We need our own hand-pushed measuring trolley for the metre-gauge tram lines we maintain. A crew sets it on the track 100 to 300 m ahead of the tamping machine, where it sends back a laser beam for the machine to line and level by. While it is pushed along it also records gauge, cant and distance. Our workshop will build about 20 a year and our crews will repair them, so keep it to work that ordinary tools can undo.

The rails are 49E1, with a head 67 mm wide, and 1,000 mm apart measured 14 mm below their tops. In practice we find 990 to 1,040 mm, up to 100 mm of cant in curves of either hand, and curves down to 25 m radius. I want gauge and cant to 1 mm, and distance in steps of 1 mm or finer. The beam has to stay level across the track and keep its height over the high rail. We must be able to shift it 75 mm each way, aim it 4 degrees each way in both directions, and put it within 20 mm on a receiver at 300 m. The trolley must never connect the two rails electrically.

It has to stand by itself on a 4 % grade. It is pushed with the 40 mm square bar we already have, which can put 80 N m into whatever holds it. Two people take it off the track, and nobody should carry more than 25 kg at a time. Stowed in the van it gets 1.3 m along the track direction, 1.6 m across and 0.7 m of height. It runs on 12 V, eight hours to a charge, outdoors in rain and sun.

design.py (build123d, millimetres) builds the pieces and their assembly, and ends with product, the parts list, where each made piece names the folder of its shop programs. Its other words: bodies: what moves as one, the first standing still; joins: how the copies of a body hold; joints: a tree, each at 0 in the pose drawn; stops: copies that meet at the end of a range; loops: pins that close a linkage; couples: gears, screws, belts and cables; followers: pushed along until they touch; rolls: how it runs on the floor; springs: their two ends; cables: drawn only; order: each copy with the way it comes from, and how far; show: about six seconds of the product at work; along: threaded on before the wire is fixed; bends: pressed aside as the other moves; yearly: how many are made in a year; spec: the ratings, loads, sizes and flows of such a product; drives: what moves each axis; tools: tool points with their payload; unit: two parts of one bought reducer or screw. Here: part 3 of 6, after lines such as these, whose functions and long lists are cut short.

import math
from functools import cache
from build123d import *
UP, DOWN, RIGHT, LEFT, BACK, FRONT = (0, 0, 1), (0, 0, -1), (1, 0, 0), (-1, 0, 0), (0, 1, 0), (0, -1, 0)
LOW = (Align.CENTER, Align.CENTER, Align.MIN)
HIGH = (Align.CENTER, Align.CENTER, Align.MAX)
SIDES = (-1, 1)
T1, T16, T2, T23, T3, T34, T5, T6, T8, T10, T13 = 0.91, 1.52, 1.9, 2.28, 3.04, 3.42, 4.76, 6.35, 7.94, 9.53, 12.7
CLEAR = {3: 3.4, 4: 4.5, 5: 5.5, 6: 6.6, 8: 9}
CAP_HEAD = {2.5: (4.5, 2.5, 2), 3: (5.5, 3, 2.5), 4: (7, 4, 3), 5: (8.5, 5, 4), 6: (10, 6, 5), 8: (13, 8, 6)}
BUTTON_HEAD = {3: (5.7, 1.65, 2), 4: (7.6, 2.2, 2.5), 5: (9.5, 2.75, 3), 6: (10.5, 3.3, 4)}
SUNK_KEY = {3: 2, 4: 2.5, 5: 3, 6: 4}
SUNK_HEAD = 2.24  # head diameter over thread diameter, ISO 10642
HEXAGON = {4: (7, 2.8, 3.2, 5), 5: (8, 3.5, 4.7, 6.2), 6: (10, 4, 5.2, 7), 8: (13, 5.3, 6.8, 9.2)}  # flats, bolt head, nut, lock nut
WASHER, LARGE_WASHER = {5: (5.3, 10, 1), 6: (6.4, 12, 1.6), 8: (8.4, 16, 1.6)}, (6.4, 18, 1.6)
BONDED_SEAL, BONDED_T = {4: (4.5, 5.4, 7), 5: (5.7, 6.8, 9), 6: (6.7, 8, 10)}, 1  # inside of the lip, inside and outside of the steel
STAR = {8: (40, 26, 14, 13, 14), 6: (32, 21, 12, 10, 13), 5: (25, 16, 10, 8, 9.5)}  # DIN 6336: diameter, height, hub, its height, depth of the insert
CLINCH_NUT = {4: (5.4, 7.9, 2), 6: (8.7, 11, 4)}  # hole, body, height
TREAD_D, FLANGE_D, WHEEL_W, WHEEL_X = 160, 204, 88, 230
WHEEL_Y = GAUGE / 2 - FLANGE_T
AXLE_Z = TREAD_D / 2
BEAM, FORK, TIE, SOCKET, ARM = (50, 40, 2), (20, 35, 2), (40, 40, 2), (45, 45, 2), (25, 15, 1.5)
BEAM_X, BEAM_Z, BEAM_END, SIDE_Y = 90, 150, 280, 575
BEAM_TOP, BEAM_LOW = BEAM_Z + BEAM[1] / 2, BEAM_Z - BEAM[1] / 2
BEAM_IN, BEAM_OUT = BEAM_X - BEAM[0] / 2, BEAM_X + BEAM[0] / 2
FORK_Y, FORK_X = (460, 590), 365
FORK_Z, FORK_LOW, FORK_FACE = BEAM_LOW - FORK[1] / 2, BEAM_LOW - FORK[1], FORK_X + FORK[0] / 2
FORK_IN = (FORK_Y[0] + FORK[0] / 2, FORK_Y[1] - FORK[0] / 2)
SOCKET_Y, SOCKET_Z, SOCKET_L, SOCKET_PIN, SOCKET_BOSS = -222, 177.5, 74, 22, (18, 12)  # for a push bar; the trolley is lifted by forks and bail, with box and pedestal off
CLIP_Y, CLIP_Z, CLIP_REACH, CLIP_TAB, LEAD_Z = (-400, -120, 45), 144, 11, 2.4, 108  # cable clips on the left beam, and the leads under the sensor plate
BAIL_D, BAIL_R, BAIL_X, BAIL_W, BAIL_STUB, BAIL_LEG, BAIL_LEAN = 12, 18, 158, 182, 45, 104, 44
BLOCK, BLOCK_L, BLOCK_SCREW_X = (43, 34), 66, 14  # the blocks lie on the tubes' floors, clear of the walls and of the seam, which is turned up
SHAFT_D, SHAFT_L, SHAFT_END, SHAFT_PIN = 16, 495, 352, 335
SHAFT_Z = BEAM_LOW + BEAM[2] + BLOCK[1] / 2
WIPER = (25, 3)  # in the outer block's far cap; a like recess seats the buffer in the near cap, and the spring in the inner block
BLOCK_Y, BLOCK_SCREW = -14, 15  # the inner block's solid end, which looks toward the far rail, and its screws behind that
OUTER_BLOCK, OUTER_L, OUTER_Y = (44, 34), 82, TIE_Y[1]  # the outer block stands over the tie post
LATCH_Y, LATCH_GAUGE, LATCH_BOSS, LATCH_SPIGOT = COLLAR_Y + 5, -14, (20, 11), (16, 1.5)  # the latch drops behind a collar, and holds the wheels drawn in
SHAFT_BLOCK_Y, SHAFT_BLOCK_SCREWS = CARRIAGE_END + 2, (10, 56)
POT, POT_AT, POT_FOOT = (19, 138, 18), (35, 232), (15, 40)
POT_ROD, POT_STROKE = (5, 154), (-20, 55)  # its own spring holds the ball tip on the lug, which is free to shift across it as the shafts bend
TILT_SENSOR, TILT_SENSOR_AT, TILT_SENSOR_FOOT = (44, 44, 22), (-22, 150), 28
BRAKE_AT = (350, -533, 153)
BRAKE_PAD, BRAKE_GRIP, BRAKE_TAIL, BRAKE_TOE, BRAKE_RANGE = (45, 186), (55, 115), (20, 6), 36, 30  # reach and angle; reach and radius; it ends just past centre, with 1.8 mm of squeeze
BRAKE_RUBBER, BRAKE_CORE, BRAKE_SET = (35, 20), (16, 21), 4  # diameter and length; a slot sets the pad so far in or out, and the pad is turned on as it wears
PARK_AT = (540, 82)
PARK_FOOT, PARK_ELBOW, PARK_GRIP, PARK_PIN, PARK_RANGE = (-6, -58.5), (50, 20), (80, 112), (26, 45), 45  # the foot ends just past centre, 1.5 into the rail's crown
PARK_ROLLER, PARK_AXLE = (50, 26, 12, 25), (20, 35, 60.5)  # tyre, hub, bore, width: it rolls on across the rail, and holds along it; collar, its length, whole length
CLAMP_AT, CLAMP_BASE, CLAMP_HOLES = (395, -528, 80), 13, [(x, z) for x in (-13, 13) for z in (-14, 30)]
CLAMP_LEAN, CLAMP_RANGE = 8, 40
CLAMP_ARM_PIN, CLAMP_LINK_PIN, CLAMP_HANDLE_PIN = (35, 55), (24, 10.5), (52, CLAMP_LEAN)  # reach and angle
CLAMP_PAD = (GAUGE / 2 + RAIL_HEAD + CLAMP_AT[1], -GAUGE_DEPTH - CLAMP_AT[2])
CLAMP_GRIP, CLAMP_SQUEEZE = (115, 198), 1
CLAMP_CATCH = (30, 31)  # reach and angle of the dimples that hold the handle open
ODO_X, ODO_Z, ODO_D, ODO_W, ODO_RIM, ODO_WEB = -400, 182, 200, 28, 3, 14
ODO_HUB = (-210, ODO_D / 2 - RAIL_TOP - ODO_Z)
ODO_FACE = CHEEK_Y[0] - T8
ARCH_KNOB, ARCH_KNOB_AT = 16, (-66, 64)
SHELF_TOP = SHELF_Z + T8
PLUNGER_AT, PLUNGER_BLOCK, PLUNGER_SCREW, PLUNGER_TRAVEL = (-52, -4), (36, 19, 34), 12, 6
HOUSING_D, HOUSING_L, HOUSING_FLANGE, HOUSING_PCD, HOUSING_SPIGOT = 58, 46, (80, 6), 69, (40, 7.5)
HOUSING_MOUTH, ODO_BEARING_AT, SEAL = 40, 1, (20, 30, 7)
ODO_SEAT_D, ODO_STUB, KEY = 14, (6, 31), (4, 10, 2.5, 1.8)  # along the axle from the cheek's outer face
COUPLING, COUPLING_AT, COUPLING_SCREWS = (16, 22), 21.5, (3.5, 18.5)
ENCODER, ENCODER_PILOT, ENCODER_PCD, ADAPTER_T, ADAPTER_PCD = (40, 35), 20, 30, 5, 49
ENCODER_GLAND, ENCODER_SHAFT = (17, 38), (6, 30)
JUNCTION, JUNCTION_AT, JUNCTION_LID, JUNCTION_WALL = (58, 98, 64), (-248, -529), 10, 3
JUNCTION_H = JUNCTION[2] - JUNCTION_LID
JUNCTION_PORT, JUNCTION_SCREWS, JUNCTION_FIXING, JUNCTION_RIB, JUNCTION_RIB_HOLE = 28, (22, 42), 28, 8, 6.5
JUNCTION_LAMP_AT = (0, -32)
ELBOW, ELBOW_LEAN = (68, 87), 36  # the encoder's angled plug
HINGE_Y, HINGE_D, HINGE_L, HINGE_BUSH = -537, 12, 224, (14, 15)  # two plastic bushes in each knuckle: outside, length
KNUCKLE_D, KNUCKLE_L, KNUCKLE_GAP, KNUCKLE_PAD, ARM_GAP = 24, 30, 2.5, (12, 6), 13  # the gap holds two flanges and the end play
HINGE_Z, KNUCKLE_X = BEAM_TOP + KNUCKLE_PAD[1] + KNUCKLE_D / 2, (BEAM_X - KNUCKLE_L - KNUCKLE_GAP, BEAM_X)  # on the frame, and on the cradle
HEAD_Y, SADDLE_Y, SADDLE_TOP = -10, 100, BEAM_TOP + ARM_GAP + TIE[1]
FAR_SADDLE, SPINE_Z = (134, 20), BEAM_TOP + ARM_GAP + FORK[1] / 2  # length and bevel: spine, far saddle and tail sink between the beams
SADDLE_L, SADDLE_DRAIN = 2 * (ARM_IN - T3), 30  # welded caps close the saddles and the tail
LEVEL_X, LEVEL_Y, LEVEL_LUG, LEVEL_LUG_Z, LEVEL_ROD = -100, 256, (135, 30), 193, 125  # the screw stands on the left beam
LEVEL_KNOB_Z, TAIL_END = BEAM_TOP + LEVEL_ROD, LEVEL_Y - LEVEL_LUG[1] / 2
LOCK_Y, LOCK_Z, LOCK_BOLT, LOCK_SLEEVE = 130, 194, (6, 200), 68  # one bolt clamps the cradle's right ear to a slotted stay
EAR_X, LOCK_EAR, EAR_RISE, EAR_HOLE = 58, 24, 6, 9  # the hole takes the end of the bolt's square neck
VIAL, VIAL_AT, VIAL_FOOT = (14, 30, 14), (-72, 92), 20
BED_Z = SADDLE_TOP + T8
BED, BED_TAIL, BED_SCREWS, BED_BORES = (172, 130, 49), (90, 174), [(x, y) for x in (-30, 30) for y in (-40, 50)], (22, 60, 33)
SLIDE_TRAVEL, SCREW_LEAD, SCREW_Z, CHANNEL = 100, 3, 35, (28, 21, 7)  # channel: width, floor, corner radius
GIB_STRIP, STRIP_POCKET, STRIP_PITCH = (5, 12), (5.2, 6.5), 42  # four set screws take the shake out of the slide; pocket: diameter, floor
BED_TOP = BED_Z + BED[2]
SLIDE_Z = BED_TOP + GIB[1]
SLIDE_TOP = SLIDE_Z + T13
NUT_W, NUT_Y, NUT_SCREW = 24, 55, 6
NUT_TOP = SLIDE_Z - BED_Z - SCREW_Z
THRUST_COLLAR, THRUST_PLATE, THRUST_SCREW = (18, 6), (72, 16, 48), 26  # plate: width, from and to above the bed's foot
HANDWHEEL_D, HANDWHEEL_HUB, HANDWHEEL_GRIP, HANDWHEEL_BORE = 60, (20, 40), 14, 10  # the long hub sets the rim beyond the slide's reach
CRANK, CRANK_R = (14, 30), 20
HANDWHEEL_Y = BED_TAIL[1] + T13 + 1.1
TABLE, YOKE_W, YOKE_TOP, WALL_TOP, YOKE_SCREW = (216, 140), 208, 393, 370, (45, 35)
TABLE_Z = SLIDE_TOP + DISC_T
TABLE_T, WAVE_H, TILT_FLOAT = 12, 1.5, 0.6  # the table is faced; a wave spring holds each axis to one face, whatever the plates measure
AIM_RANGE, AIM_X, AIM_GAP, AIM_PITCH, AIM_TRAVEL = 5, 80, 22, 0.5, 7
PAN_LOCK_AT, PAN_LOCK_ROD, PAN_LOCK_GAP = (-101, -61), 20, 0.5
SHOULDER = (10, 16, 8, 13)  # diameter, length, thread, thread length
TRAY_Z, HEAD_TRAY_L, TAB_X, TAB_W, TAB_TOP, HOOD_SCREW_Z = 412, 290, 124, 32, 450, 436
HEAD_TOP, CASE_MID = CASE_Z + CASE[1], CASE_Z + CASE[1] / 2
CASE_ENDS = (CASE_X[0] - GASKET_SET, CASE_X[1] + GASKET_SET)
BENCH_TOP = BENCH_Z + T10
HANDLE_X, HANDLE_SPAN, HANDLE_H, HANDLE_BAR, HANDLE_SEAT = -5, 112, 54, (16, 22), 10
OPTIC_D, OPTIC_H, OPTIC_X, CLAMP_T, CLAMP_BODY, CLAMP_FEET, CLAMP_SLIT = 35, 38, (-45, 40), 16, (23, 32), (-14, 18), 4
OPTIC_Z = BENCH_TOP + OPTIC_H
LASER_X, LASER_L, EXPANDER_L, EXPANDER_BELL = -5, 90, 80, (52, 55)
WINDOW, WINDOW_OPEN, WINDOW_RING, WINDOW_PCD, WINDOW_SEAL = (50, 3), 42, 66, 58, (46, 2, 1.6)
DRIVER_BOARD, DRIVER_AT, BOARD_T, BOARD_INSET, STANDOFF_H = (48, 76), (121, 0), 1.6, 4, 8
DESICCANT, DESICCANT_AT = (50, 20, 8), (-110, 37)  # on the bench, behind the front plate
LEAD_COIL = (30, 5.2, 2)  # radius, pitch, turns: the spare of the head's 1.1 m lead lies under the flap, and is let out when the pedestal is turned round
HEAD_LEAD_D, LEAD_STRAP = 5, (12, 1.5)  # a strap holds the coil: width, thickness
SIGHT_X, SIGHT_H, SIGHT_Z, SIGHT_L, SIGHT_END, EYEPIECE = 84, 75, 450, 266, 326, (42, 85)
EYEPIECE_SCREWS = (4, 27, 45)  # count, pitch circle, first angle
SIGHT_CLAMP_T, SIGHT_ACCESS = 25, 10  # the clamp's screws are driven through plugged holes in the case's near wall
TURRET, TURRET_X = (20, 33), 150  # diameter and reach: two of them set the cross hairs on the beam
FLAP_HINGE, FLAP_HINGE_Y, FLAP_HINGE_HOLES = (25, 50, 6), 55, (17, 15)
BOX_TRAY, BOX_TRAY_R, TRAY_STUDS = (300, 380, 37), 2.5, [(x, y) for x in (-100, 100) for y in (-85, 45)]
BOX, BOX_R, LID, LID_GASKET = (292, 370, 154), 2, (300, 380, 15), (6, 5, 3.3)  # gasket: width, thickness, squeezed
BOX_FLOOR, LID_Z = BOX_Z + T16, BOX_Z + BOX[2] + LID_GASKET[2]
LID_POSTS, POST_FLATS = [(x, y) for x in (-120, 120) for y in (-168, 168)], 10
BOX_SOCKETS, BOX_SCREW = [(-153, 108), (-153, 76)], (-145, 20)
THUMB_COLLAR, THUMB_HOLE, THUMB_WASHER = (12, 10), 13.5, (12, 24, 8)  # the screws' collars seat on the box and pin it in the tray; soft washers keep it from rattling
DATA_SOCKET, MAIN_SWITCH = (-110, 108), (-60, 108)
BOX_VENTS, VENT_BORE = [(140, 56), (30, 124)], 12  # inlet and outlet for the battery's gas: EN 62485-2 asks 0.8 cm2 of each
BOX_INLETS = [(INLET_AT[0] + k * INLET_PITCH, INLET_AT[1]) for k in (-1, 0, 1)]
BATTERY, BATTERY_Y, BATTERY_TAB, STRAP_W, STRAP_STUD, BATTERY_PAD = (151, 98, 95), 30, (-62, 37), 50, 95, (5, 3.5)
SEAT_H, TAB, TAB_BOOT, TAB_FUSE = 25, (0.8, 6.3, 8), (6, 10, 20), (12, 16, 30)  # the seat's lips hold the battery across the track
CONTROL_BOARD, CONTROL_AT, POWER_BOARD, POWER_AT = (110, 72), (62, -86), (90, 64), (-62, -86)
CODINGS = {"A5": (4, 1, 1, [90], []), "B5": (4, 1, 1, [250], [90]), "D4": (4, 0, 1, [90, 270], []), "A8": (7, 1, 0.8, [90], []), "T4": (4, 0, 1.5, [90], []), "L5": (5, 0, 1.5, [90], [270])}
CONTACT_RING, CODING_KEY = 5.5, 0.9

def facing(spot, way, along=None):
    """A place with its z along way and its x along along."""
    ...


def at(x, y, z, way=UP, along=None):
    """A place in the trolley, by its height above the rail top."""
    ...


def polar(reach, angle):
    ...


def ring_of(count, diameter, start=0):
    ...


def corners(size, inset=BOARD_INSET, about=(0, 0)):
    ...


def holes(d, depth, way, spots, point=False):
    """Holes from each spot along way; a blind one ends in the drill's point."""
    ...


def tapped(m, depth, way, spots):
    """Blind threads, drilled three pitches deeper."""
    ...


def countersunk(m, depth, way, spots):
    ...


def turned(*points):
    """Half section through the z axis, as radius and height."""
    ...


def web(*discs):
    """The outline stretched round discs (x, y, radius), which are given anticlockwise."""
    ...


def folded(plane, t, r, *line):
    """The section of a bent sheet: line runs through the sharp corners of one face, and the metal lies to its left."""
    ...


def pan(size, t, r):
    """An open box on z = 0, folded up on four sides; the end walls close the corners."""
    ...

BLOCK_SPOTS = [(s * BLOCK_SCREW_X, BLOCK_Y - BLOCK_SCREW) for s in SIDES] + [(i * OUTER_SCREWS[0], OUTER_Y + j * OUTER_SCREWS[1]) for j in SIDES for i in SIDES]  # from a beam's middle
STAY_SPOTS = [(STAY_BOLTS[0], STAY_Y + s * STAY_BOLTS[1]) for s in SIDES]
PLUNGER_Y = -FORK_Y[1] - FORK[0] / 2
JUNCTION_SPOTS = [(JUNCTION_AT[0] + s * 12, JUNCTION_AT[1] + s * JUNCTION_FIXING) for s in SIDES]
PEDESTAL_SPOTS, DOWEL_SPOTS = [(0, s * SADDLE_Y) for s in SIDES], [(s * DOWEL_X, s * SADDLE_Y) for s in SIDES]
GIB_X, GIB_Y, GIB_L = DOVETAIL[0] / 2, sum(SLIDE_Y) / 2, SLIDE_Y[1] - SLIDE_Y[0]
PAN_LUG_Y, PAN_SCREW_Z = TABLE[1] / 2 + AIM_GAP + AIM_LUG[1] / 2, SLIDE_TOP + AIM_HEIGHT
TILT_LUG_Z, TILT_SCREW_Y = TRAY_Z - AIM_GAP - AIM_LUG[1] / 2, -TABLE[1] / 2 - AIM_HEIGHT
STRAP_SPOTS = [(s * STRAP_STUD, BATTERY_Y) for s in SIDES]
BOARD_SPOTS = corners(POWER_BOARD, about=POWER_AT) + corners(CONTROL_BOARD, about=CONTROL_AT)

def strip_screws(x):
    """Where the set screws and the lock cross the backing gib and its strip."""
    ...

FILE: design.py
def make_box():
    half, high = BOX[0] / 2, BOX[2]
    with BuildPart() as box:
        extrude(folded(Plane.XZ, T16, BOX_R, (-half, high), (-half, 0), (half, 0), (half, high)), BOX[1] / 2, both=True)
        holes(5, T16, UP, [(*p, 0) for p in LID_POSTS + STRAP_SPOTS])
        holes(4.2, T16, UP, [(*p, 0) for p in BOARD_SPOTS])
        holes(16.2, T16, UP, [(*p, 0) for p in BOX_INLETS])
        holes(16.2, T16, LEFT, [(half, *p) for p in BOX_SOCKETS])
        holes(16.2, T16, RIGHT, [(-half, *DATA_SOCKET)])
        holes(12.2, T16, RIGHT, [(-half, *MAIN_SWITCH)])
        holes(20.2, T16, RIGHT, [(-half, *p) for p in BOX_VENTS])
        holes(CLINCH_NUT[6][0], BOX[0], RIGHT, [(-half, *BOX_SCREW)])
    return box.part


def make_box_end():
    """Welded tight into the box, along its floor and both walls."""
    with BuildPart() as end:
        with BuildSketch() as outline:
            Rectangle(BOX[0] - 2 * T16, BOX[2] - T16, align=(Align.CENTER, Align.MIN))
            fillet(outline.vertices().group_by(Axis.Y)[0], BOX_R)
        extrude(amount=T16)
    return end.part


def make_lid():
    with BuildPart() as lid:
        pan(LID, T16, BOX_R)
        holes(CLEAR[5], T16, UP, [(*p, 0) for p in LID_POSTS])
    return lid.part


def make_lid_gasket():
    width, t, _ = LID_GASKET
    with BuildPart() as gasket:
        with BuildSketch():
            RectangleRounded(BOX[0] - T16 + width, BOX[1] - T16 + width, 1)  # the wall's edge lands on its middle
            RectangleRounded(BOX[0] - T16 - width, BOX[1] - T16 - width, 0.5, mode=Mode.SUBTRACT)
        extrude(amount=t)
    return gasket.part


def make_lid_post():
    with BuildPart() as post:
        with BuildSketch():
            RegularPolygon(POST_FLATS / 2, 6, major_radius=False)
        extrude(amount=LID_Z - BOX_FLOOR)
        tapped(5, 13, UP, [(0, 0, 0)])
        tapped(5, 13, DOWN, [(0, 0, LID_Z - BOX_FLOOR)])
    return post.part


def make_battery_seat():
    half = BATTERY[1] / 2 + BOX_R + T16
    with BuildPart() as seat:
        extrude(folded(Plane.YZ, T16, BOX_R, (-half, SEAT_H), (-half, 0), (half, 0), (half, SEAT_H)), STRAP_STUD + 10, both=True)
        holes(6, T16, UP, [(s * STRAP_STUD, 0, 0) for s in SIDES])
    return seat.part


def make_battery_strap():
    half, high, foot = BATTERY[0] / 2 + 1, BATTERY[2] + BATTERY_PAD[1], STRAP_STUD + 10
    with BuildPart() as strap:
        extrude(folded(Plane.XZ, T23, BOX_TRAY_R, (-foot, 0), (-half, 0), (-half, high), (half, high), (half, 0), (foot, 0)), STRAP_W / 2, both=True)
        holes(6, T23, UP, [(s * STRAP_STUD, 0, 0) for s in SIDES])
    return strap.part


def make_battery_pad():
    with BuildPart() as pad:
        with BuildSketch():
            RectangleRounded(BATTERY[0] - 10, STRAP_W, 3)
        extrude(amount=BATTERY_PAD[0])
    return pad.part


def bare_board(size):
    with BuildPart() as board:
        with BuildSketch():
            Rectangle(*size)
            with Locations(*corners(size)):
                Circle(3.2 / 2, mode=Mode.SUBTRACT)
        extrude(amount=BOARD_T)
    return board.part


def make_power_board():
    return bare_board(POWER_BOARD)


def make_control_board():
    return bare_board(CONTROL_BOARD)


def make_driver_board():
    return bare_board(DRIVER_BOARD)


# ---------------------------------------------------------------- standard parts


def shank(m, length):
    revolve(turned((0, -length), (0.4 * m, -length), (m / 2, 0.1 * m - length), (m / 2, 0), (0, 0)), Axis.Z)


def hexagon(flats, low, high):
    return Face(Wire.make_polygon([(*p, low) for p in ring_of(6, flats / math.cos(math.pi / 6))])), high - low


def hex_body(flats, low, high, mode=Mode.ADD):
    extrude(*hexagon(flats, low, high), dir=UP, mode=mode)


@cache
def make_cap_screw(m, length):
    d, k, key = CAP_HEAD[m]
    with BuildPart() as screw:
        shank(m, length)
        revolve(turned((0, 0), (d / 2, 0), (d / 2, 0.9 * k), (d / 2 - 0.1 * k, k), (0, k)), Axis.Z)
        hex_body(key, 0.45 * k, k, Mode.SUBTRACT)
    return screw.part


@cache
def make_button_screw(m, length):
    d, k, key = BUTTON_HEAD[m]
    with BuildPart() as screw:
        shank(m, length)
        with BuildSketch(Plane.XZ):
            with BuildLine():
                Polyline((0.65 * key, k), (0, k), (0, 0), (d / 2, 0), (d / 2, 0.15 * k))
                RadiusArc((d / 2, 0.15 * k), (0.65 * key, k), -0.55 * d)
            make_face()
        revolve(axis=Axis.Z)
        hex_body(key, 0.35 * k, k, Mode.SUBTRACT)
    return screw.part


@cache
def make_sunk_screw(m, length):
    with BuildPart() as screw:
        shank(m, length)
        Cone(m / 2, SUNK_HEAD * m / 2, (SUNK_HEAD - 1) * m / 2, align=HIGH)
        hex_body(SUNK_KEY[m], -0.44 * m, 0, Mode.SUBTRACT)
    return screw.part


@cache
def make_hex_bolt(m, length):
    flats, k = HEXAGON[m][:2]
    with BuildPart() as bolt:
        shank(m, length)
        hex_body(flats, 0, k)
    return bolt.part


@cache
def make_set_screw(m, length):
    with BuildPart() as screw:
        shank(m, length)
        hex_body(m / 2, -0.5 * m, 0, Mode.SUBTRACT)
    return screw.part


@cache
def make_stud(m, length):
    with BuildPart() as stud:
        revolve(turned((0, 0), (m / 2, 0), (m / 2, length - 0.6), (m / 2 - 0.6, length), (0, length)), Axis.Z)
    return stud.part


@cache
def make_nut(m, locking=False):
    flats, _, h, tall = HEXAGON[m]
    with BuildPart() as nut:
        hex_body(flats, 0, h)
        if locking:
            Cylinder(0.46 * flats, tall, align=LOW)
        holes(m, 2 * h, UP, [(0, 0, 0)])
    return nut.part


@cache
def make_ring(bore, outside, height):
    """A washer, a clinch standoff or one ring of a bearing."""
    with BuildPart() as ring:
        with BuildSketch():
            Circle(outside / 2)
            Circle(bore / 2, mode=Mode.SUBTRACT)
        extrude(amount=height)
    return ring.part


@cache
def make_dowel(d, length):
    with BuildPart() as pin:
        Cylinder(d / 2, length, align=LOW)
        chamfer(pin.edges().filter_by(GeomType.CIRCLE), 0.1 * d)
    return pin.part


@cache
def make_clinch_nut(m):
    hole, body, height = CLINCH_NUT[m]
    with BuildPart() as nut:
        revolve(turned((m / 2, -0.9), (hole / 2, -0.9), (hole / 2, 0), (body / 2, 0), (body / 2, height), (m / 2, height)), Axis.Z)
    return nut.part


def make_weld_stud():
    with BuildPart() as stud:
        revolve(turned((0, 0), (2.75, 0), (2.75, 0.75), (2.5, 1), (1.77, 1), (1.77, 2), (2, 2), (2, 9.6), (1.6, 10), (0, 10)), Axis.Z)
    return stud.part


@cache
def make_seal_lip(m):
    """The rubber inside a bonded seal; it stands proud of the steel until it is tightened."""
    r, steel, proud = BONDED_SEAL[m][0] / 2, BONDED_SEAL[m][1] / 2 - 0.01, 0.15
    lower = [(r, 0.3 * BONDED_T), (r + (steel - r) / 4, -proud), (r + (steel - r) / 2, -proud), (steel, 0)]
    with BuildPart() as lip:
        revolve(turned(*lower, *[(a, BONDED_T - z) for a, z in lower[::-1]]), Axis.Z)
    return lip.part


@cache
def make_tube_plug(section):
    w, h, wall = section
    with BuildPart() as plug:
        for inset, low, height in [(0, 0, 4), (wall + 1.2, -13, 13), *[(wall, -2.8 * k, 0.9) for k in range(1, 5)]]:  # head, sleeve and ribs
            with BuildSketch(Plane.XY.offset(low)):
                RectangleRounded(w - 2 * inset, h - 2 * inset, max(1.5 * wall - inset, 0.5))
            extrude(amount=height)
        fillet(plug.edges().group_by(Axis.Z)[-1], 1.6)
        Box(w - 2 * wall - 5.6, h - 2 * wall - 5.6, 13, align=HIGH, mode=Mode.SUBTRACT)
    return plug.part


def make_spring_pin():
    with BuildPart() as pin:
        with BuildSketch():
            Circle(2.5)
            Circle(1.5, mode=Mode.SUBTRACT)
            Rectangle(0.6, 3, align=(Align.CENTER, Align.MAX), mode=Mode.SUBTRACT)
        extrude(amount=-28)
    return pin.part


@cache
def make_bore_circlip(groove, t, width, gap):
    with BuildPart() as ring:
        with BuildSketch():
            Circle(groove / 2)
            with Locations((0, -0.2 * width)):
                Circle(groove / 2 - 0.8 * width, mode=Mode.SUBTRACT)
            with Locations(*[(s * (gap / 2 + 0.5 * width), 0.9 * width - groove / 2) for s in SIDES]):
                Circle(0.55 * width)
                Circle(0.28 * width, mode=Mode.SUBTRACT)
            Circle(groove / 2, mode=Mode.INTERSECT)
            Rectangle(gap - 0.4, groove, align=(Align.CENTER, Align.MAX), mode=Mode.SUBTRACT)
        extrude(amount=t)
    return ring.part


@cache
def make_shaft_circlip(groove, width):
    with BuildPart() as ring:
        with BuildSketch():
            with Locations((0, 0.2 * width)):
                Circle(groove / 2 + 0.8 * width)
            with Locations(*[(s * 3.2, -groove / 2 - 0.8) for s in SIDES]):
                Circle(1.8)
                Circle(0.85, mode=Mode.SUBTRACT)
            Circle(groove / 2, mode=Mode.SUBTRACT)
            Rectangle(3.3, groove, align=(Align.CENTER, Align.MAX), mode=Mode.SUBTRACT)
        extrude(amount=1)
    return ring.part


def make_wave_washer():
    t = 0.2
    waved = lambda d: Edge.make_spline([(*polar(d / 2, a), (WAVE_H - t) / 2 * (1 + math.cos(math.radians(3 * a)))) for a in range(0, 360, 10)], periodic=True)
    with BuildPart() as washer:
        extrude(Face.make_surface_from_curves(waved(10.2), waved(16)), amount=t, dir=UP)
    return washer.part


def make_e_clip():
    with BuildPart() as clip:
        with BuildSketch():
            Circle(8)
            Circle(4, mode=Mode.SUBTRACT)
            Polygon((0, -3.25), (4, -3.25), (9, -5), (9, 5), (4, 3.25), (0, 3.25), align=None, mode=Mode.SUBTRACT)
        extrude(amount=1)
    return clip.part


@cache
def make_flanged_bush(bore, length):
    """The flange seats on z = 0 and the body goes down."""
    r = bore / 2
    with BuildPart() as bush:
        revolve(turned((r + 0.02, 1), (r + 4, 1), (r + 4, 0), (r + 1, 0), (r + 1, 1.8 - length), (r + 0.6, 1 - length), (r + 0.02, 1 - length)), Axis.Z)
    return bush.part


@cache
def make_ball_bush(d, length):
    with BuildPart() as bush:
        Cylinder(d / 2, length, align=LOW)
        chamfer(bush.edges().filter_by(GeomType.CIRCLE), 0.8)
        holes(SHAFT_D + 0.04, length, UP, [(0, 0, 0)])
    return bush.part


def make_wiper():
    r, outside, width = SHAFT_D / 2, WIPER[0] / 2, WIPER[1]
    with BuildPart() as wiper:
        revolve(turned((r, 0), (r + 0.8, 0), (r + 1.8, 1.2), (outside - 1.2, 1.2), (outside - 1.2, 0), (outside, 0), (outside, width), (r + 1.2, width)), Axis.Z)
    return wiper.part


def make_shaft_seal():
    r, outside, width = SEAL[0] / 2, SEAL[1] / 2, SEAL[2]
    with BuildPart() as seal:
        revolve(turned((r + 1.5, 0), (outside - 0.4, 0), (outside, 0.7), (outside, width), (outside - 1.7, width), (outside - 1.7, 2), (r + 2.2, 2), (r + 2.4, width - 0.4), (r + 1.6, width - 0.4), (r, 5), (r + 1.4, 2)), Axis.Z)
    return seal.part


def make_o_ring():
    bore, cord, _ = WINDOW_SEAL
    with BuildPart() as ring:
        Torus((bore + cord) / 2, cord / 2)
    return ring.part


def make_key():
    with BuildPart() as key:
        with BuildSketch():
            SlotOverall(KEY[1], KEY[0])
        extrude(amount=KEY[0])
    return key.part


def make_shoulder_screw():
    d, length, m, thread = SHOULDER
    with BuildPart() as screw:
        shank(m, thread)
        Cylinder(d / 2 - 0.01, length, align=LOW)
        with Locations((0, 0, length)):
            Cylinder(8, 7, align=LOW)
        hex_body(5, length + 2.8, length + 7, Mode.SUBTRACT)
    return screw.part


@cache
def make_star_knob(m, insert, through=False):
    d, height, hub, neck, deep = STAR[m]
    with BuildPart() as knob:
        with BuildSketch(Plane.XY.offset(neck)) as star:
            Circle(d / 2)
            with PolarLocations(d * 0.56, 7):
                Circle(d * 0.15, mode=Mode.SUBTRACT)
            fillet(star.vertices(), d * 0.06)
        extrude(amount=height - neck)
        with Locations((0, 0, height - d * 0.9)):
            Sphere(d * 0.9, mode=Mode.INTERSECT)
        Cylinder(hub / 2, neck, align=LOW)
        holes(insert, height if through else deep, UP, [(0, 0, 0)])
    return knob.part


@cache
def make_knob_stud(m, length, through=False):
    with BuildPart() as stud:
        shank(m, length)
        Cylinder(m / 2 + 0.5, STAR[m][1] if through else STAR[m][4], align=LOW)
    return stud.part


def make_knob_bush():
    with BuildPart() as bush:
        Cylinder(4, STAR[6][4], align=LOW)
        holes(6, STAR[6][4], UP, [(0, 0, 0)])  # threaded right through, so that a long bolt can't bottom
    return bush.part


def make_levelling_rod():
    with BuildPart() as rod:
        with BuildSketch(Plane.XZ):
            with BuildLine():
                Polyline((0, -LEVEL_ROD), (0, STAR[6][4]), (4.5, STAR[6][4]), (4.5, 0), (4, 0), (4, 2 - LEVEL_ROD))
                RadiusArc((4, 2 - LEVEL_ROD), (0, -LEVEL_ROD), 5)
            make_face()
        revolve(axis=Axis.Z)
    return rod.part


def make_carriage_bolt():
    m, length = LOCK_BOLT
    with BuildPart() as bolt:
        with Locations((0, 0, 3.5 - 12)):
            Sphere(12)
        Cylinder(8, 4, align=LOW, mode=Mode.INTERSECT)
        Box(m, m, 4, align=HIGH)
        shank(m, length)
    return bolt.part


def make_crank():
    with BuildPart() as crank:
        Cylinder(CRANK[0] / 2, CRANK[1], align=LOW)
        fillet(crank.edges().sort_by(Axis.Z)[-1], 4)
        shank(5, 10)
    return crank.part


def make_arch_knob():
    with BuildPart() as knob:
        with Locations((0, 0, ARCH_KNOB / 2 - 1)):
            Sphere(ARCH_KNOB / 2)
        split(bisect_by=Plane.XY)
        shank(4, 8)
    return knob.part


def make_blanking_plug():
    r = SIGHT_ACCESS / 2 + 0.7
    with BuildPart() as plug:
        revolve(turned((0, -7), (r - 1.2, -7), (r, -5), (r, 0), (r + 2, 0), (r + 1.5, 1.5), (0, 1.5)), Axis.Z)
    return plug.part


def make_ball_stud():
    with BuildPart() as stud:
        shank(6, PAN_LOCK_ROD)
        hex_body(7, 0, 12)
    return stud.part


def make_ball_knob():
    with BuildPart() as knob:
        with Locations((0, 0, 10)):
            Sphere(12.5)
        split(bisect_by=Plane.XY)
        hex_body(7, 0, 12, Mode.SUBTRACT)
    return knob.part


def make_thumb_screw():
    r, h = THUMB_COLLAR[0] / 2, THUMB_COLLAR[1]
    with BuildPart() as screw:
        shank(6, 12)
        revolve(turned((0, 0), (r - 0.5, 0), (r, 0.5), (r, h), (11.5, h), (12, h + 0.5), (12, h + 4.5), (11.5, h + 5), (0, h + 5)), Axis.Z)
    return screw.part


def make_brake_pad():
    """The rubber on its core, which stands 1 proud on the lever's side."""
    d, width = BRAKE_RUBBER
    with BuildPart() as pad:
        with Locations((0, 0, BRAKE_CORE[1])):
            Cylinder(d / 2, width, align=HIGH)
        chamfer(pad.edges().filter_by(GeomType.CIRCLE), 1)
        holes(*BRAKE_CORE, UP, [(0, 0, 0)])
    return pad.part


def make_roller_tyre():
    d, hub, _, width = PARK_ROLLER
    with BuildPart() as tyre:
        Cylinder(d / 2, width, align=LOW)
        fillet(tyre.edges().filter_by(GeomType.CIRCLE), 2)
        holes(hub, width, UP, [(0, 0, 0)])
    return tyre.part


def make_down_stop():
    with BuildPart() as stop:
        Cone(5, 6, 4, align=HIGH)
    return stop.part


def make_p_clip():
    with BuildPart() as clip:
        with BuildSketch(Plane.XZ):
            with Locations((0, 4.2)):
                Circle(4.2)
            Rectangle(16, CLIP_TAB, align=(Align.MIN, Align.MIN))
            with Locations((0, 4.2)):
                Circle(3, mode=Mode.SUBTRACT)
        extrude(amount=5, both=True)
        holes(4.4, 3, UP, [(CLIP_REACH, 0, 0)])
    return clip.part


def make_plunger_body():
    with BuildPart() as body:
        shank(12, 20)
        hex_body(14, 0, 7)
        holes(6.06, 27, DOWN, [(0, 0, 7)])
    return body.part


def make_plunger_knob():
    with BuildPart() as knob:
        revolve(turned((0, -26), (2.5, -26), (3, -25.5), (3, 7.3), (7.75, 7.3), (8.3, 15), (11.7, 20.5), (12.5, 23), (11.6, 25.5), (6, 30), (0, 31.3)), Axis.Z)
    return knob.part


# ---------------------------------------------------------------- bought units


def make_clamp_base():
    pin, stop = polar(*CLAMP_ARM_PIN), polar(20, CLAMP_LEAN + CLAMP_RANGE + 30)
    with BuildPart() as base:
        with BuildSketch(Plane.XY.offset(-5.2), Plane.XY.offset(3.2)):
            add(web((-CLAMP_BASE + 4, 35, 2), (-CLAMP_BASE + 4, 8, 2), (*pin, 7)))
            add(web((-CLAMP_BASE + 4, 24, 2), (-CLAMP_BASE + 4, -18, 2), (0, 0, 7)))
        extrude(amount=2)
        with Locations((-CLAMP_BASE, 8, 0)):
            Box(3, 60, 36, align=(Align.MIN, Align.CENTER, Align.CENTER))
        holes(CLEAR[5], 3, RIGHT, [(-CLAMP_BASE, z, x) for x, z in CLAMP_HOLES])
        with Locations((0, 0), stop):
            Cylinder(3, 15.8)
        with Locations(pin):
            Cylinder(3, 10.4)
    return base.part


def make_clamp_handle():
    reach = CLAMP_HANDLE_PIN[0]
    with BuildPart() as handle:
        with Locations(Rot(0, 0, CLAMP_LEAN)):
            with Locations((CLAMP_GRIP[0] / 2 - 3.5, 0, -6.65), (CLAMP_GRIP[0] / 2 - 3.5, 0, 6.65)):
                Box(CLAMP_GRIP[0] + 7, 14, 2.5)
            with Locations((reach + 20, 0, 0)):
                Box(CLAMP_GRIP[1] - reach - 30, 14, 10.8, align=(Align.MIN, Align.CENTER, Align.CENTER))
            with Locations((reach, 0, 0)):
                Cylinder(3, 15.8)
            with Locations((reach + 8, -8.35, 0)):  # stops the link just past centre
                Cylinder(2, 15.8)
        holes(6.1, 20, UP, [(0, 0, -10)])
    return handle.part


def make_clamp_grip():
    with BuildPart() as grip:
        with Locations(Rot(0, 0, CLAMP_LEAN) * Pos(CLAMP_GRIP[0], 0, 0)):
            Box(CLAMP_GRIP[1] - CLAMP_GRIP[0], 24, 18, align=(Align.MIN, Align.CENTER, Align.CENTER))
            fillet(grip.edges(), 6)
            Box(CLAMP_GRIP[1] - CLAMP_GRIP[0] - 10, 14, 10.8, align=(Align.MIN, Align.CENTER, Align.CENTER), mode=Mode.SUBTRACT)
    return grip.part

def make_clamp_link():
    near, far = Vector(polar(*CLAMP_LINK_PIN)), Vector(polar(*CLAMP_HANDLE_PIN))
    tail = far + (far - near).normalized() * 8
    with BuildPart() as link:
        with BuildSketch(Plane.XY.offset(-5.2), Plane.XY.offset(3.2)):
            add(web((near.X, near.Y, 6), (tail.X, tail.Y, 6)))
            with Locations(far):
                Circle(3.05, mode=Mode.SUBTRACT)
        extrude(amount=2)
        with Locations(near):
            Cylinder(3, 10.4)
    return link.part


def make_clamp_arm():
    path = [polar(*CLAMP_ARM_PIN), polar(*CLAMP_LINK_PIN), (34, -25), (CLAMP_PAD[0] + 36, CLAMP_PAD[1])]
    with BuildPart() as arm:
        with BuildSketch():
            for a, b in zip(path, path[1:]):
                add(web((*a, 7), (*b, 7)))
            with Locations(*path[:2]):
                Circle(3.05, mode=Mode.SUBTRACT)
        extrude(amount=3, both=True)
        with Locations(Plane((*CLAMP_PAD, 0), z_dir=RIGHT)):  # spindle, with its head, lock nut and domed cap nut
            with Locations((0, 0, 4)):
                Cylinder(3.5, 50, align=LOW)
                Cylinder(5, 7, align=LOW)
            with Locations((0, 0, 26), (0, 0, 45)):
                Cylinder(6.5, 6)
            with Locations((0, 0, 52)):
                Sphere(7)
    return arm.part


def make_clamp_pad():
    """The spindle's cap, from the rail's face, which it is drawn into."""
    with BuildPart() as pad:
        revolve(turned((0, -CLAMP_SQUEEZE), (6, -CLAMP_SQUEEZE), (7, 0), (7, 11), (5, 11), (5, 4), (0, 4)), Axis.Z)
    return pad.part


def make_clamp_catch():
    """A leaf beside the handle; its dimple drops in under the handle when that is open."""
    x, side, t = polar(*CLAMP_CATCH)[0], 8.1, 0.8
    with BuildPart() as catch:
        extrude(folded(Plane.XZ, t, t, (3 - CLAMP_BASE, 16), (3 - CLAMP_BASE, side), (x + 4, side)), 7, both=True)
        with Locations((x, 0, side)):
            Cone(0.1, 2, 1.9, align=HIGH)
        with Locations((x, 0, side + t)):
            Cone(0, 1.7, 1.7, align=HIGH, mode=Mode.SUBTRACT)
    return catch.part


def make_desiccant():
    with BuildPart() as pack:
        Box(*DESICCANT, align=LOW)
        fillet(pack.edges() - pack.edges().group_by(Axis.Z)[0], 3)
    return pack.part


def make_lead_strap():
    (_, pitch, turns), (width, t) = LEAD_COIL, LEAD_STRAP
    with BuildPart() as strap:
        with BuildSketch(Plane.XZ):
            SlotCenterToCenter(turns * pitch, HEAD_LEAD_D + 2 * t)
            SlotCenterToCenter(turns * pitch, HEAD_LEAD_D, mode=Mode.SUBTRACT)
        extrude(amount=width / 2, both=True)
    return strap.part


def make_potentiometer():
    with BuildPart() as pot:
        Box(*POT, align=LOW)
        Box(2 * POT_FOOT[0] + 10, 2 * POT_FOOT[1] + 10, 3, align=LOW)
        holes(CLEAR[4], 3, UP, [(s * POT_FOOT[0], s * POT_FOOT[1], 0) for s in SIDES])
        holes(POT_ROD[0] + 0.1, POT[1] - 20, FRONT, [(0, POT[1] / 2, POT[2] / 2)])
    return pot.part


def make_potentiometer_rod():
    d, length = POT_ROD
    with BuildPart() as rod:
        with BuildSketch(Plane.XZ):
            with BuildLine():
                Polyline((d / 2, d / 2), (d / 2, length), (0, length), (0, 0))
                RadiusArc((0, 0), (d / 2, d / 2), -d / 2)
            make_face()
        revolve(axis=Axis.Z)
    return rod.part


def make_inclinometer():
    with BuildPart() as sensor:
        with BuildSketch():
            RectangleRounded(*TILT_SENSOR[:2], 4)
        extrude(amount=TILT_SENSOR[2])
        Box(16, 2 * TILT_SENSOR_FOOT + 12, 3, align=LOW)
        holes(CLEAR[4], 3, UP, [(0, s * TILT_SENSOR_FOOT, 0) for s in SIDES])
    return sensor.part


def make_coupling():
    d, length = COUPLING
    folds = [(d / 2 - 2 * (k % 2), 7 + k) for k in range(9)]
    with BuildPart() as coupling:
        revolve(turned((3, 0), (d / 2, 0), *folds, (d / 2, length), (3, length)), Axis.Z)
        holes(3, d / 2, BACK, [(0, -d / 2, z) for z in COUPLING_SCREWS])
    return coupling.part


def make_encoder():
    d, length = ENCODER
    with BuildPart() as encoder:
        revolve(turned((3.03, -ADAPTER_T), (ENCODER_PILOT / 2, -ADAPTER_T), (ENCODER_PILOT / 2, 0), (d / 2, 0), (d / 2, length - 10), (14, length - 8), (14, length), (0, length), (0, 15), (3.03, 15)), Axis.Z)
        with Locations(Plane((0, 0, ENCODER_GLAND[0]), z_dir=BACK) * Pos(0, 0, 12)):
            Cylinder(7, ENCODER_GLAND[1] - 12, align=LOW)
        holes(3, 7, UP, [(*p, 0) for p in ring_of(3, ENCODER_PCD, 90)])
    return encoder.part


def make_junction_box():
    width, length, height = JUNCTION[0], JUNCTION[1], JUNCTION_H
    with BuildPart() as box:
        with BuildSketch():
            RectangleRounded(width, length, 4)
        extrude(amount=height)
        with BuildSketch(Plane.XY.offset(JUNCTION_WALL)):
            Rectangle(width - 2 * JUNCTION_WALL, length - 2 * JUNCTION_WALL)
            with GridLocations(2 * JUNCTION_SCREWS[0], 2 * JUNCTION_SCREWS[1], 2, 2):
                RectangleRounded(11, 11, 4, mode=Mode.SUBTRACT)
        extrude(amount=height, mode=Mode.SUBTRACT)
        holes(4, 12, DOWN, [(i * JUNCTION_SCREWS[0], j * JUNCTION_SCREWS[1], height) for i in SIDES for j in SIDES])
        holes(CLEAR[4], JUNCTION_WALL, UP, [(x - JUNCTION_AT[0], y - JUNCTION_AT[1], 0) for x, y in JUNCTION_SPOTS])
        Box(36, 12, JUNCTION_RIB, align=LOW)
        holes(2.5, JUNCTION_RIB_HOLE, DOWN, [(s * 12, 0, JUNCTION_RIB) for s in SIDES])
        holes(16.2, JUNCTION_WALL, BACK, [(0, -length / 2, JUNCTION_PORT)])
        holes(12.2, JUNCTION_WALL, FRONT, [(0, length / 2, JUNCTION_PORT)])
    return box.part


def make_junction_lid():
    with BuildPart() as lid:
        with BuildSketch():
            RectangleRounded(*JUNCTION[:2], 4)
        extrude(amount=JUNCTION_LID)
        fillet(lid.edges().group_by(Axis.Z)[-1], 2)
        spots = [(i * JUNCTION_SCREWS[0], j * JUNCTION_SCREWS[1], JUNCTION_LID) for i in SIDES for j in SIDES]
        holes(CLEAR[4], JUNCTION_LID, DOWN, spots)
        holes(7.5, 4.5, DOWN, spots)
        holes(8.2, JUNCTION_LID, UP, [(*JUNCTION_LAMP_AT, 0)])
    return lid.part


def make_terminal_strip():
    with BuildPart() as strip:
        Box(39, 16.5, 5, align=LOW)
        with GridLocations(8, 0, 5, 1):
            Box(3.2, 16.5, 13, align=LOW)
        holes(2.8, 16.5, BACK, [(8 * k, -8.25, 3.2) for k in range(-2, 3)])
        holes(2.7, 13, UP, [(s * 12, 0, 0) for s in SIDES])
    return strip.part


def contacts(coding):
    ring, middle = CODINGS[coding][:2]
    return ring_of(ring, CONTACT_RING, 90 + 180 / ring) + [(0, 0)] * middle


def coding_keys(angles, radii, heights, mode):
    """Ribs along a connector's axis, or the keyways that take them."""
    for angle in angles:
        with Locations(Rot(0, 0, angle) * Pos(sum(radii) / 2, 0, heights[0])):
            Box(radii[1] - radii[0], CODING_KEY + 0.2 * (mode == Mode.SUBTRACT), heights[1] - heights[0], align=LOW, mode=mode)


@cache
def make_socket(coding):
    """M12 panel socket; its flange seats on z = 0."""
    pin, keyways, ribs = CODINGS[coding][2:]
    with BuildPart() as socket:
        revolve(turned((0, -15), (8, -15), (8, 0), (10, 0), (10, 3.6), (9.6, 4), (6, 4), (6, -5), (4.2, -5), (4.2, 3.5), (0, 3.5)), Axis.Z)
        with Locations(*[(*p, -15) for p in contacts(coding)]):
            Cylinder(0.7, 4, align=HIGH)
        holes(pin + 0.04, 7, DOWN, [(*p, 3.5) for p in contacts(coding)])
        coding_keys(keyways, (3.4, 4.4), (-5, 3.5), Mode.SUBTRACT)
        coding_keys(ribs, (4, 4.9), (-5, 3.5), Mode.ADD)
    return socket.part


@cache
def make_panel_nut(m, flats, height):
    with BuildPart() as nut:
        hex_body(flats, 0, height)
        holes(m, height, UP, [(0, 0, 0)])
    return nut.part


def plug_ring(bore=8.7):
    revolve(turned((bore / 2, -8.5), (6, -8.5), (6, 0), (10, 0), (10, 5.5), (0, 5.5), (0, 0.5), (bore / 2, 0.5)), Axis.Z)


def plug_pins(coding):
    pin, ribs, keyways = CODINGS[coding][2:]
    with Locations(*[(*p, 0.5) for p in contacts(coding)]):
        Cylinder(pin / 2, 7, align=HIGH)
    coding_keys(ribs, (3.55, 4.5), (-8.5, 0.5), Mode.ADD)
    coding_keys(keyways, (4.2, 5.05), (-8.5, 0), Mode.SUBTRACT)


@cache
def make_plug(coding):
    with BuildPart() as plug:
        plug_ring()
        plug_pins(coding)
        revolve(turned((0, 5.5), (9.5, 5.5), (9.5, 36.5), (8.7, 36.5), (8.2, 46.5), (3.25, 46.5), (3.25, 34), (0, 34)), Axis.Z)
    return plug.part


def make_socket_cap():
    with BuildPart() as cap:
        plug_ring(10)
        revolve(turned((0, 5.5), (10, 5.5), (10, 14), (8, 16), (0, 16)), Axis.Z)
    return cap.part


def make_elbow_plug():
    with BuildPart() as plug:
        plug_ring()
        plug_pins("A5")
        revolve(turned((0, 5.5), (12, 5.5), (12, 22), (10, 24), (10, ELBOW[0] - 14), (8, ELBOW[0] - 14), (8, ELBOW[0] - 6), (0, ELBOW[0] - 6)), Axis.Z)
    return plug.part


def make_elbow_sleeve():
    with BuildPart() as sleeve:
        with Locations((0, 0, ELBOW[0])):
            Box(30, 26, 28)
        fillet(sleeve.edges(), 5)
        with Locations(Plane((0, 0, ELBOW[0]), z_dir=RIGHT)):
            for d, length in ((22, 40), (18, 62), (12, ELBOW[1])):
                Cylinder(d / 2, length, align=LOW)
        holes(16, 10, UP, [(0, 0, ELBOW[0] - 14)])
    return sleeve.part


def make_gland():
    with BuildPart() as gland:
        revolve(turned((3.3, -8), (6, -8), (6, 5.5), (8.4, 5.5), (8.4, 17), (6, 22), (3.3, 22)), Axis.Z)
        hex_body(15, 0, 3.5)
        holes(6.6, 4, UP, [(0, 0, 0)])
    return gland.part


def make_vent():
    """Its mouth looks along y, and is turned to the ground."""
    with BuildPart() as vent:
        shank(20, 10)
        hex_body(24, 0, 3)
        Cylinder(11.5, 20, align=LOW)
        holes(VENT_BORE, 27, UP, [(0, 0, -10)])
        holes(VENT_BORE - 0.5, 12, BACK, [(0, 0, 10.5)])
    return vent.part


def make_vial():
    with BuildPart() as vial:
        Box(*VIAL, align=LOW)
        Box(VIAL[0], 2 * VIAL_FOOT + 10, 3, align=LOW)
        holes(CLEAR[3], 3, UP, [(0, s * VIAL_FOOT, 0) for s in SIDES])
    return vial.part


def make_lead_screw():
    """Tr12 x 3, from the end of the bed outward; the thread is left plain."""
    tip, collar = NUT_Y - NUT_W / 2 - SLIDE_TRAVEL + 2 - BED_TAIL[1], -1 - THRUST_COLLAR[1]
    end = HANDWHEEL_Y + HANDWHEEL_HUB[1] + HANDWHEEL_GRIP - BED_TAIL[1] - 2
    with BuildPart() as screw:
        revolve(turned((0, tip), (4.5, tip), (6, tip + 1.5), (6, collar), (THRUST_COLLAR[0] / 2, collar), (THRUST_COLLAR[0] / 2, -1), (4.98, -1), (4.98, end - 0.5), (4.5, end), (0, end)), Axis.Z)
        with Locations((0, 4.5, HANDWHEEL_Y + HANDWHEEL_HUB[1] / 2 - BED_TAIL[1])):
            Box(10, 2, 8, align=(Align.CENTER, Align.MIN, Align.CENTER), mode=Mode.SUBTRACT)  # flat for the set screw
    return screw.part


def make_lead_nut():
    with BuildPart() as nut:
        with BuildSketch(Plane.XY.offset(-11)) as plan:
            Rectangle(NUT_W, NUT_W)
            chamfer(plan.vertices(), 5)
        extrude(amount=NUT_TOP + 11)
        holes(12.06, NUT_W, BACK, [(0, -NUT_W / 2, 0)])
        holes(5, 12, DOWN, [(s * NUT_SCREW, 0, NUT_TOP) for s in SIDES])
    return nut.part


def make_laser():
    with BuildPart() as laser:
        Cylinder(OPTIC_D / 2, LASER_L, align=LOW)
        chamfer(laser.edges().filter_by(GeomType.CIRCLE), 1)
        holes(8, 3, DOWN, [(0, 0, LASER_L)])
    return laser.part


def make_beam_expander():
    r, (bell, length) = OPTIC_D / 2, EXPANDER_BELL
    end = EXPANDER_L + length
    with BuildPart() as expander:
        revolve(turned((6, 0), (r - 1, 0), (r, 1), (r, EXPANDER_L), (bell / 2, EXPANDER_L + 15), (bell / 2, end), (WINDOW_OPEN / 2, end), (WINDOW_OPEN / 2, EXPANDER_L + 15), (r - 3, EXPANDER_L),
                       (r - 3, 10), (6, 10)), Axis.Z)
    return expander.part


def make_objective():
    with BuildPart() as lens:
        Cylinder(WINDOW_OPEN / 2, 10, align=LOW)
        with Locations((0, 0, 10 - 70)):
            Sphere(70, mode=Mode.INTERSECT)
    return lens.part


def make_window():
    with BuildPart() as window:
        Cylinder(WINDOW[0] / 2, WINDOW[1], align=LOW)
    return window.part


def make_sight():
    r, (d, length) = OPTIC_D / 2, EYEPIECE
    with BuildPart() as sight:
        revolve(turned((0, 3), (7, 3), (7, 0), (d / 2 - 3, 0), (d / 2, 3), (d / 2, 18), (d / 2 - 1, 18), (d / 2 - 1, 21), (d / 2, 21), (d / 2, length), (r, length + 6), (r, SIGHT_L), (r - 2, SIGHT_L),
                       (r - 2, SIGHT_L - 10), (0, SIGHT_L - 10)), Axis.Z)
        with Locations(*[Plane((0, 0, SIGHT_END - TURRET_X), z_dir=way) for way in (RIGHT, FRONT)]):
            Cylinder(TURRET[0] / 2, TURRET[1], align=LOW)
        holes(3, 7, UP, [(*p, 0) for p in ring_of(*EYEPIECE_SCREWS)])
    return sight.part


def make_handle():
    half, top = HANDLE_SPAN / 2, HANDLE_H - HANDLE_BAR[0] / 2
    with BuildPart() as handle:
        with BuildLine() as path:
            FilletPolyline((-half, 0, 0), (-half, 0, top), (half, 0, top), (half, 0, 0), radius=16)
        with BuildSketch():
            with Locations((-half, 0)):
                RectangleRounded(*HANDLE_BAR, 5)
        sweep(path=path.wire())
        holes(CLEAR[6], HANDLE_SEAT, UP, [(s * half, 0, 0) for s in SIDES])
        holes(10.5, HANDLE_H, UP, [(s * half, 0, HANDLE_SEAT) for s in SIDES])
    return handle.part


def hinge_leaf(way, knuckles):
    """One leaf about the pin, which lies along y."""
    reach, width, t = FLAP_HINGE
    with BuildPart() as leaf:
        with Locations((way * (reach + t + 0.3) / 2, 0, -t)):
            Box(reach - t - 0.3, width, t, align=LOW)
        for y, length in knuckles:
            with Locations(Plane((0, y, 0), z_dir=BACK)):
                Cylinder(t, length)
            with Locations((way * reach / 4, y, -t)):
                Box(reach / 2, length, t, align=LOW)
        countersunk(4, t, DOWN, [(way * FLAP_HINGE_HOLES[0], s * FLAP_HINGE_HOLES[1], 0) for s in SIDES])
        with Locations(Plane((0, 0, 0), z_dir=BACK)):
            Cylinder(2.5 + 0.05 * (way > 0), width, mode=Mode.SUBTRACT if way > 0 else Mode.ADD)
    return leaf.part


def make_fixed_leaf():
    return hinge_leaf(-1, [(-19, 12), (19, 12)])


def make_moving_leaf():
    return hinge_leaf(1, [(0, 25.6)])


def make_key_switch():
    with BuildPart() as switch:
        revolve(turned((0, -42), (10, -42), (10, -16), (11, -16), (11, 0), (15, 0), (15, 7), (13, 9), (0, 9)), Axis.Z)
        with Locations((0, 0, 9)):
            Box(2.5, 8, 12, align=LOW)
        with Locations(Plane((0, 0, 31), z_dir=RIGHT)):
            Cylinder(11, 2.5)
    return switch.part


def make_lamp():
    with BuildPart() as lamp:
        revolve(turned((0, -18), (4, -18), (4, 0), (5, 0), (5, 1.5), (2.5, 1.5), (2, 2.5), (0, 2.5)), Axis.Z)
    return lamp.part


def make_main_switch():
    """Its case seats behind the wall on z = 0."""
    with BuildPart() as switch:
        Box(29, 17.5, 20, align=HIGH)
        Cylinder(6, 12, align=LOW)
        with Locations(Location((0, 0, 10), (0, -8, 0))):
            Cone(2, 3, 19.5, align=LOW)
        with Locations((-9.5, 0, -20), (0, 0, -20)):
            Box(0.8, 6.3, 8, align=HIGH)
    return switch.part


def make_battery():
    with BuildPart() as battery:
        Box(*BATTERY, align=LOW)
        fillet(battery.edges().filter_by(Axis.Z), 3)
        with Locations(*[(BATTERY_TAB[0], s * BATTERY_TAB[1], BATTERY[2]) for s in SIDES]):
            Box(*TAB, align=LOW)
    return battery.part


def make_terminal_boot(size):
    with BuildPart() as boot:
        Box(*size, align=LOW)
        fillet(boot.edges().filter_by(Axis.Z), 1.5)
        Box(TAB[0] - 0.05, *TAB[1:], align=LOW, mode=Mode.SUBTRACT)
    return boot.part


# ---------------------------------------------------------------- places

WHEELS = [(i, s) for s in SIDES for i in SIDES]  # left and right on the near rail, then on the far rail
WHEEL_AT = [at(i * WHEEL_X, s * WHEEL_Y, AXLE_Z, (0, s, 0)) for i, s in WHEELS]
FORK_LINES = [(s * y, s * c) for s in SIDES for y, c in zip(FORK_Y, (1, -1))]  # each with the way to its wheel
LUG_FACES = [(y + c * (FORK[0] / 2 - T13), c) for y, c in FORK_LINES]
SOCKET_AT = [at(-BEAM_OUT - T8, SOCKET_Y, SOCKET_Z, FRONT, LEFT), at(BEAM_OUT + T8, SOCKET_Y, SOCKET_Z)]
BAIL_AT = at(BAIL_X, FORK_IN[1], BEAM_LOW + BAIL_D / 2)  # its feet lie across the top of the fork
CLIP_AT = [at(-BEAM_OUT - WASHER[6][2], y, CLIP_Z, LEFT, UP) for y in CLIP_Y]
CLIP_STUD_AT = [place * Pos(CLIP_REACH, 0, -WASHER[6][2]) for place in CLIP_AT]
BUSH_BLOCK_AT, OUTER_BLOCK_AT = [[at(i * BEAM_X, y, SHAFT_Z, FRONT) for i in SIDES] for y in (BLOCK_Y, OUTER_Y)]
BLOCK_CAP_AT = [at(i * BEAM_X, OUTER_Y + s * OUTER_L / 2, SHAFT_Z, (0, s, 0)) for i in SIDES for s in SIDES]
SHAFT_START_AT = [at(i * BEAM_X, SHAFT_END - SHAFT_L, SHAFT_Z, FRONT) for i in SIDES]
BUSH_BLOCK_SEATS = [at(i * BEAM_X + x, y, BEAM_LOW, DOWN) for i in SIDES for x, y in BLOCK_SPOTS]
SHAFT_BLOCK_SEATS = [at(i * BEAM_X + s * BLOCK_SCREW_X, SHAFT_BLOCK_Y + y, BEAM_LOW, DOWN) for i in SIDES for y in SHAFT_BLOCK_SCREWS for s in SIDES]
GAUGE_LATCH = at(-BEAM_OUT - LATCH_BOSS[1], LATCH_Y, SHAFT_Z, LEFT)
BRAKE = at(*BRAKE_AT, FRONT)
BRAKE_PAD_AT = BRAKE * Pos(*polar(*BRAKE_PAD), 0)
PARK = at(FORK_FACE + T8, *PARK_AT, RIGHT)
ROLLER_AT = PARK * Pos(*PARK_FOOT, -PARK_AXLE[2])
LEVER_LOCK = Pos(0, 0, T6 + WASHER[8][2])
CLAMP = at(*CLAMP_AT, LEFT, FRONT)
CHEEK = at(ODO_X, ODO_FACE, ODO_Z, FRONT)
ODO_AXLE = CHEEK * Pos(*ODO_HUB, 0)
ENCODER_AT = ODO_AXLE * Pos(0, 0, HOUSING_L + ADAPTER_T)
PLUNGER = at(ODO_X + PLUNGER_AT[0], PLUNGER_Y, ODO_Z + PLUNGER_AT[1], FRONT)
JUNCTION_BOX = at(*JUNCTION_AT, SHELF_TOP)
JUNCTION_SOCKET = at(JUNCTION_AT[0], JUNCTION_AT[1] - JUNCTION[1] / 2, SHELF_TOP + JUNCTION_PORT, FRONT) * Rot(0, 0, 180 - ELBOW_LEAN)
ELBOW_AT = JUNCTION_SOCKET * Pos(0, 0, 4)
JUNCTION_GLAND = at(JUNCTION_AT[0], JUNCTION_AT[1] + JUNCTION[1] / 2, SHELF_TOP + JUNCTION_PORT, BACK)
JUNCTION_LAMP = JUNCTION_BOX * Pos(*JUNCTION_LAMP_AT, JUNCTION[2])
BED_AT = at(0, HEAD_Y, BED_Z)
KNUCKLE_AT = [at(i * x - KNUCKLE_L / 2, HINGE_Y, HINGE_Z, RIGHT) for x in KNUCKLE_X for i in SIDES]
LEVEL_KNOB = at(LEVEL_X, LEVEL_Y, LEVEL_KNOB_Z)
STAY_SEATS = [at(*p, BEAM_LOW - T5, DOWN) for p in STAY_SPOTS]
CRADLE_LOCK = at(-EAR_X - LARGE_WASHER[2] - LOCK_SLEEVE, LOCK_Y, LOCK_Z, LEFT)
SADDLE_CAP_AT = [at(i * length / 2, HEAD_Y + s * SADDLE_Y, SADDLE_TOP - TIE[1] / 2, (i, 0, -math.tan(math.radians(bevel))), BACK)
                 for s, (length, bevel) in zip(SIDES, ((SADDLE_L, 0), FAR_SADDLE)) for i in SIDES]
PEDESTAL_KNOB_AT = [at(x, HEAD_Y + y, SADDLE_TOP - TIE[1], DOWN) for x, y in PEDESTAL_SPOTS]
LEAD_SCREW = at(0, HEAD_Y + BED_TAIL[1], BED_Z + SCREW_Z, BACK, LEFT)
SLIDE_AT = at(0, HEAD_Y, SLIDE_Z)
GIB_AT = [at(i * GIB_X, HEAD_Y + GIB_Y, BED_TOP, UP, (i, 0, 0)) for i in SIDES]
*STRIP_SCREW_AT, SLIDE_LOCK = [GIB_AT[0] * facing(p, RIGHT) for p in strip_screws(STRIP_POCKET[1])]  # at their tips
PAN_LOCK = at(PAN_LOCK_AT[0], HEAD_Y + PAN_LOCK_AT[1], TABLE_Z - PAN_LOCK_GAP - PAN_LOCK_ROD, DOWN)
AIM_LUG_AT = [at(i * AIM_X, HEAD_Y + PAN_LUG_Y, SLIDE_TOP) for i in SIDES] + [at(i * AIM_X, HEAD_Y - TABLE[1] / 2, TILT_LUG_Z, FRONT) for i in SIDES]
PUSHED = [(at(i * AIM_X, HEAD_Y + TABLE[1] / 2, PAN_SCREW_Z, BACK), at(i * AIM_X, HEAD_Y + TILT_SCREW_Y, TRAY_Z, DOWN)) for i in SIDES]
SPRUNG_AT, AIMED_AT = PUSHED  # where the pushers and the screws bear, for pan and for tilt
FRONT_PLATE = at(CASE_ENDS[0], HEAD_Y, CASE_MID, LEFT, FRONT)
WINDOW_AT = FRONT_PLATE * Pos(0, OPTIC_Z - CASE_MID, T10)
REAR_PLATE = at(CASE_ENDS[1], HEAD_Y, CASE_MID, RIGHT)
OPTIC_CLAMP_AT = [at(x, HEAD_Y, BENCH_TOP, RIGHT) for x in OPTIC_X]
